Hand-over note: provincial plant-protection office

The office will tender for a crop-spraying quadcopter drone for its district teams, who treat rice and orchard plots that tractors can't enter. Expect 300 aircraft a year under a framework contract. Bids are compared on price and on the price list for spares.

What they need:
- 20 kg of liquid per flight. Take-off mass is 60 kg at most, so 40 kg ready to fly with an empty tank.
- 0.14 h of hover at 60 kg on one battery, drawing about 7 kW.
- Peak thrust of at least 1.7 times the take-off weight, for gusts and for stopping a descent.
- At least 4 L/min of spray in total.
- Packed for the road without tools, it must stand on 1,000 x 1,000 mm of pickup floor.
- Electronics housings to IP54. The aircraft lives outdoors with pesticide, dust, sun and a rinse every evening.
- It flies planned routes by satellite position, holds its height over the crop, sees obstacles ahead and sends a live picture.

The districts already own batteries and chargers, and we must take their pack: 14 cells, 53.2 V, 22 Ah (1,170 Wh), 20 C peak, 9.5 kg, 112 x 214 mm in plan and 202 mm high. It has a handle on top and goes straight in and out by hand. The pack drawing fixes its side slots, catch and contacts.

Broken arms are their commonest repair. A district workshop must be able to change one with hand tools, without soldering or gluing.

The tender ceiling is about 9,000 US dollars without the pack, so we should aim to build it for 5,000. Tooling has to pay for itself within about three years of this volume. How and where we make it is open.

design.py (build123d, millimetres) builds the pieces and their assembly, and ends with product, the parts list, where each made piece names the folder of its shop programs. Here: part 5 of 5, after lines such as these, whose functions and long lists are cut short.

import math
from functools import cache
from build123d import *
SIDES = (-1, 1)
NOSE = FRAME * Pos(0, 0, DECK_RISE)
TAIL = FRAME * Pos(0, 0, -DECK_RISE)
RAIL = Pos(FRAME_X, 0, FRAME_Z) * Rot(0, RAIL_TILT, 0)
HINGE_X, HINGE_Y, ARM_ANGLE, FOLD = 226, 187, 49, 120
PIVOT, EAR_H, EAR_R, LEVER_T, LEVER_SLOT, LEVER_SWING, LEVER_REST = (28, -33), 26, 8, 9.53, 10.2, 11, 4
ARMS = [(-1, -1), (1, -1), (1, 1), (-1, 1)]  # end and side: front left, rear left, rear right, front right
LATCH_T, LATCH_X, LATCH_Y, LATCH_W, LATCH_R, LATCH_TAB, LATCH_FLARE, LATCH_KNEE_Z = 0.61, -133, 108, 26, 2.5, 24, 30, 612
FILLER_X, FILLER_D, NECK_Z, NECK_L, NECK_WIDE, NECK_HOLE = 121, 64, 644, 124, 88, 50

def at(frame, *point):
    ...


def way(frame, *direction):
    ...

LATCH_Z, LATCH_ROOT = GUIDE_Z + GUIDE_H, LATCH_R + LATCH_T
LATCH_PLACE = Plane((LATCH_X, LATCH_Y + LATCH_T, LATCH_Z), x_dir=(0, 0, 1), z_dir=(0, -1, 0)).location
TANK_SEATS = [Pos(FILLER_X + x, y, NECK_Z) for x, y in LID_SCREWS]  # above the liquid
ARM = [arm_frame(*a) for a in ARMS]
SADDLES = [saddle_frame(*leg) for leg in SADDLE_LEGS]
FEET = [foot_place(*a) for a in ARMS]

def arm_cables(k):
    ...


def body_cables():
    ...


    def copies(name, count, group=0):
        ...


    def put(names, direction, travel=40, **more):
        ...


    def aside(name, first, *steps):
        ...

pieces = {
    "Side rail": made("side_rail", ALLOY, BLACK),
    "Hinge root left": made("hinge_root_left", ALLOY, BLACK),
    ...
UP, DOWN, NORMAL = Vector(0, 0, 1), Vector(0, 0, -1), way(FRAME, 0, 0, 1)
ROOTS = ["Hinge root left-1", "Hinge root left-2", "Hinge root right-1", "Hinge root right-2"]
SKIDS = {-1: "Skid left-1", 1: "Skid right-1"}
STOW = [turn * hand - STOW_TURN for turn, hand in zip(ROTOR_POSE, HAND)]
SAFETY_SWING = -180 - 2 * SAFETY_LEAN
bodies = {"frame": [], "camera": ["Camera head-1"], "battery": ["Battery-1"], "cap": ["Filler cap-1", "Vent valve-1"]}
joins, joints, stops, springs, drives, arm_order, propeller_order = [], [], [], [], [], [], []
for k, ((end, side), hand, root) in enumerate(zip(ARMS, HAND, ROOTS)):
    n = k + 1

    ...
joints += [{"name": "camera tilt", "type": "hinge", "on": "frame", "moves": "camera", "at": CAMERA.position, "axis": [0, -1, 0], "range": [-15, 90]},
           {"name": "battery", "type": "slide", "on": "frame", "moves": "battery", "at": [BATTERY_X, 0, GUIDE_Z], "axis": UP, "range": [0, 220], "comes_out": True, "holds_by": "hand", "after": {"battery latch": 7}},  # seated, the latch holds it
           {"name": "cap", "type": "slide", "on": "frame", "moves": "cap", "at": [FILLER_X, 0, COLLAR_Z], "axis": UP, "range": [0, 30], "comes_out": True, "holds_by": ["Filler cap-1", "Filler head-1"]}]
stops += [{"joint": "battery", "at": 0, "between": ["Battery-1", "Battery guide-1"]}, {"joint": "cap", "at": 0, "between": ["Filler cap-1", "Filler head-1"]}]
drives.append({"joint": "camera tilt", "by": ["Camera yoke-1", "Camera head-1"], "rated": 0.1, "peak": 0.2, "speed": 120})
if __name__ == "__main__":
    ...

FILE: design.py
    joins += [*([s, "Avionics deck-1", "press"] for s in copies("Standoff", 4)), *([p, "Brace-1", "glue"] for p in copies("Brace plug", 2)), ["Outlet boss-1", "Tank-1", "weld"], ["Strainer-1", "Tank-1", "rests"],  # the boss is spin-welded
              *([piece, f"Side rail-{i + 1}", how] for i in range(2) for name, count, how in (("Rivet nut", 6, "crimp"), ("Cable clip", 2, "glue")) for piece in copies(name, count, i)),
              ["Vent valve-1", "Filler cap-1", "press"], *([piece, "Distribution board-1", "solder"] for piece in copies("Main terminal", 2)), *([piece, "Nose cover-1", "press"] for piece in copies("Cover insert", 2)),
              *([piece, "Tank-1", "crimp"] for piece in copies("Tank insert", 4)), *([piece, plate, "press"] for i, plate in enumerate(("Upper deck-1", "Avionics deck-1")) for piece in copies("Clinch nut", 4, i)),
              *([piece, host, "glue"] for host, names in (("Avionics deck-1", [*copies("Bay wall", 2), "Socket pad-1"]), ("Upper deck-1", ["Bulkhead seal-1"]), ("Nose tray-1", copies("Tray seal", 2)), ("Nose cover-1", ["Cover gasket-1"]),
                                                          ("Tank clamp-1", copies("Clamp pad", 2)), ("Tank clamp-2", copies("Clamp pad", 2, 1))) for piece in names)]

    def each_side(name, count, inward=False, travel=50, first=0):
        return [put(copies(name, count, first + i), (0, -side if inward else side, 0), travel) for i, side in enumerate(SIDES)]

    def cleat_screws(end, first):
        """Of the front or the rear cleats: from 0 those in the web, from 1 those in the plate."""
        return [name for i in range(2) for name in copies("Cleat screw, thread lock", 2, 2 * (end + 1 + i) + first)]

    # The socket's leads go through the bulkhead with their lugs on. Each arm comes with its loom and plugs; the looms are laid in before the upper plates go on.
    order = [
        {"put": copies("Side rail", 2)}, *each_side("Rivet nut", 6), *each_side("Cable clip", 2, True, 30),
        *(put(root, way(RAIL, end, 0, 0), 80) for root, (end, _) in zip(ROOTS, ARMS)), *(put(f"Lock switch-{k + 1}", way(ARM[k], 1, 0, 0), 50) for k in range(4)), put(copies("Catch pin", 4), NORMAL, 60),
        aside("board", "Distribution board-1", put(copies("Power socket", 4) + copies("Main terminal", 2), NORMAL)),
        aside("deck", "Avionics deck-1", put(copies("Standoff", 4), -NORMAL), put(copies("Clinch nut", 4, 1), NORMAL), put([*copies("Grommet", 2), "Sensor grommet-1"], NORMAL), put([*copies("Socket grommet", 4), "Socket pad-1"], way(NOSE, 1, 0, 0)),
              put("Battery socket-1", way(NOSE, 1, 0, 0)), put(copies("Socket screw", 4), way(NOSE, -1, 0, 0)), {"put": ["@board"], "path": [way(NOSE, -1, 0, 0) * 4, NORMAL * 60]}, put(["Radio-1", "Power module-1", "Bus hub-1"], NORMAL),
              put(copies("Board screw", 4) + copies("Module screw", 6), NORMAL), *(put(copies(name, 2), NORMAL) for name in ("Main lug", "Lug washer", "Lug screw, thread lock")),
              put(copies("Cleat", 2), NORMAL), put(cleat_screws(-1, 0), way(NOSE, 1, 0, 0)), put(copies("Bay wall", 2), NORMAL, 60)),
        aside("tail", "Cross plate-1", put("Grommet-3", NORMAL), put(copies("Whip antenna", 2), -NORMAL), put(copies("Whip nut", 2), NORMAL), put(copies("Cleat", 2, 1), NORMAL), put(cleat_screws(1, 1), -NORMAL)),
        put("@deck", -NORMAL, 90), put("@tail", -NORMAL), put(copies("Leg socket", 4), -NORMAL), put(copies("Leg screw, thread lock", 16), -NORMAL),
        aside("pumps", "Pump carrier-1", put(["Pump-1", "Pump-2", "Flow meter-1"], DOWN), put(copies("Pump screw, thread lock", 10), UP),
              *each_side("Carrier strap", 1), *each_side("Strap bolt", 2), *each_side("Strap nut", 2, True, 20),
              *each_side("Battery steady", 1, True), *(put(copies("Guide screw", 2, 2 * i + 1), (0, side, 0)) for i, side in enumerate(SIDES))),
        put("@pumps", DOWN, 130), *each_side("Rail bolt", 3), *each_side("Rail bolt", 3, first=2), *each_side("Rail nut", 3, True, 20), *each_side("Rail nut", 3, True, 20, 2),
        put("Height radar-1", -NORMAL), put(copies("Height radar screw", 4), -NORMAL),
        *(aside(skid, skid, {"put": copies("Foot", 2, i), "along": skid}) for i, skid in enumerate(SKIDS.values())),
        *(put(f"@{skid}", -NORMAL, 60) for skid in SKIDS.values()), *each_side("Leg bolt", 2), *each_side("Leg nut", 2, True, 20),
        aside("brace", "Brace-1", put("Brace plug-1", (0, -1, 0)), put("Brace plug-2", (0, 1, 0)), put("Leg saddle-1", (0, -1, 0)), put("Leg saddle-2", (0, 1, 0))),
        {"put": ["@brace"], "path": [way(SADDLES[0], -1, 0, 0) * 90, Vector(80, 0, 40)]},
        *(put(name, way(SADDLES[2], 0, 0, 1), 30) for name in ("Leg saddle-3", "Lamp-1")),
        *(put(f"Saddle screw, thread lock-{k + 1}", way(SADDLES[k], 0, 0, -1), 50) for k in range(3)),
        *(put(f"{name}-{k + 1}", way(FEET[k], 0, s, 0), 30) for k in range(4) for name, s in (("Foot screw", -1), ("Foot nut", 1))),
        *arm_order,
        aside("plate", "Upper deck-1", put([*copies("Clinch nut", 4), "Bulkhead seal-1"], -NORMAL)), put("@plate", NORMAL, 70), put("Tail cover-1", NORMAL, 70), put(copies("Plate screw, thread lock", 16), NORMAL),
        put(cleat_screws(-1, 1), NORMAL), put(cleat_screws(1, 0), way(TAIL, 1, 0, 0)), put(copies("Damper", 4), NORMAL), put("Flight controller-1", NORMAL), put(copies("Flight controller screw", 4), NORMAL),
        aside("tank", "Tank-1", put("Outlet boss-1", DOWN), *(put(f"Tank insert-{i + 1}", way(seat, 0, 0, 1), 25) for i, seat in enumerate(TANK_SEATS)),
              put("Filler gasket-1", UP), put("Filler head-1", UP, 70), put(copies("Filler screw", 4), UP, 60), put("Strainer-1", UP, 130)),
        put("@tank", UP, 340), put("Filter seal-1", DOWN), put("Outlet filter-1", DOWN), *(aside(f"clamp {i + 1}", f"Tank clamp-{i + 1}", put(copies("Clamp pad", 2, i), (0, -side, 0))) for i, side in enumerate(SIDES)),
        *(put(f"@clamp {i + 1}", (0, side, 0), 50) for i, side in enumerate(SIDES)), *each_side("Tank screw, thread lock", 2), aside("cap", "Filler cap-1", put("Vent valve-1", DOWN)), put("@cap", UP), *each_side("Arm holder", 2), *each_side("Holder screw", 4),
        *(aside(f"guide {i + 1}", f"Battery guide-{i + 1}", put(f"Cable guard-{i + 1}", DOWN), put(copies("Guard screw", 2, i), DOWN)) for i in range(2)),
        *(put(f"@guide {i + 1}", UP, 120) for i in range(2)), *(put(copies("Guide screw", 2, 2 * i), (0, side, 0)) for i, side in enumerate(SIDES)), put("Battery latch-1", UP), put(copies("Latch screw", 2), (0, 0, 1), 20),
        aside("cover", "Nose cover-1", put(copies("Cover insert", 2), -NORMAL, 50), put(copies("Antenna", 2), UP), put("Compass puck-1", NORMAL), put(copies("Antenna nut", 2), DOWN), put("Antenna nut-3", -NORMAL, 70), put("Cover gasket-1", -NORMAL)),
        aside("sensors", "Sensor bracket-1", put("Forward radar-1", (-1, 0, 0)), put(["Camera yoke-1", "Camera head-1"], (-1, 0, 0)), put(copies("Sensor screw", 4), (1, 0, 0))),
        aside("chin", "Nose tray-1", put("Tray grommet-1", -NORMAL), put(copies("Tray seal", 2), way(NOSE, 1, 0, 0)), put("@sensors", -NORMAL, 60), put(copies("Bracket screw", 2), -NORMAL), put(copies("Bracket nut", 2), NORMAL, 100)),
        put("@chin", way(NOSE, -0.08, 0, -1), 100), put(copies("Tray screw", 4), -NORMAL, 50), put("@cover", NORMAL, 60), put(copies("Cover screw", 4), NORMAL), put(copies("Post screw", 2), -NORMAL, 120),
        *propeller_order, put("Battery-1", UP, 240)]

    def all_four(name, value, tail=""):
        return {f"{name} {n}{tail}": value for n in range(1, 5)}

    product = {
        "name": "HR20 agricultural spraying quadcopter drone", "yearly": 300, "pieces": pieces, "bodies": bodies, "joins": joins, "joints": joints, "stops": stops, "springs": springs, "drives": drives, "balances": True,
        "limbs": [{"name": "battery latch", "of": "Battery latch-1", "box": [[LATCH_ROOT + 0.5, -20, -20], [90, 20, 5]], "at": at(LATCH_PLACE, LATCH_ROOT + 0.5, 0, LATCH_T / 2), "axis": way(LATCH_PLACE, 0, 1, 0), "range": [0, 7]}],
        "tools": [{"on": "Tank-1", "at": [FILLER_X - 70, 0, 480], "payload_kg": 20}],
        # Main rail: battery, 53.2 V, 140 A hovering and 400 A for seconds, where the flight controller caps it, through the blade socket and two 25 mm2 leads, whose crimped lugs are screwed to the terminals of the distribution board.
        #   Each rotor: keyed plug on the board, two 8 mm2 leads in a conduit through the hinge and on through the tube, keyed plug, speed controller (80 A, 120 A peak),
        #   keyed plug, three 6 mm2 phase leads to the stator. An arm's branch has no fuse, since a blown one would drop the aircraft; the battery's fuse and protection board guard the rail.
        #   Each pump, 53 V 1.2 A: fused, sealed plug on the board, one cable with supply and speed signal; its driver is built in.
        # 12 V 5 A and 5 V 3 A: power module, fed from a fused plug on the board, to the bus hub.
        #   From the hub, with the CAN bus: flight controller, radio, the four controllers (grey cable: throttle out; speed, current and temperature back), the battery's data contacts
        #   (charge, current, cells, temperature), both radars, camera and its servo, lamp, flow meter, empty-tank sensor, four lock switches, and the board's plug for pump speeds and rail voltage.
        #   To the flight controller: both satellite antennas and the compass puck. To the radio: both whip antennas. The motors arm only while all four lock switches see their hooks.
        # A rotor lifts 150 N at 2300 rpm with 7 N m, and 290 N at 3200 rpm with 13.5 N m. The controllers are potted, so their covers have no seal.
        # Liquid: tank, outlet filter, two pumps, flow meter, four 6 mm hoses through the arms, four nozzles of 1.2 L/min.
        # Stop: the handset cuts the throttle; the battery's own switch cuts the main rail.
        "cables": [line for k in range(4) for line in arm_cables(k)] + body_cables(),
        "order": order,
        "show": [{"move": {**all_four("rotor", 1080), "camera tilt": 70}, "seconds": 2.2, "steady": True},
                 {"move": {**{f"rotor {k + 1}": 1080 + turn for k, turn in enumerate(STOW)}, "camera tilt": 0}, "seconds": 0.3},
                 {"move": {**all_four("blade", 90, "a"), **all_four("blade", -90, "b"), **all_four("safety", SAFETY_SWING)}, "seconds": 0.9}, {"move": all_four("latch", LEVER_SWING), "seconds": 0.2},
                 *({"move": {f"fold {k + 1}": angle for k, (end, _) in enumerate(ARMS) if end == pair}, "seconds": 0.8} for pair, angle in ((-1, FOLD), (1, FOLD), (1, 0), (-1, 0)))],  # the front arms fold first
        "spec": {"grams": 40000, "volts": 53.2, "watts": 7000, "ip": 54, "run_hours": 0.14, "use": "aircraft, outdoor, wet", "rpm": 2300}}
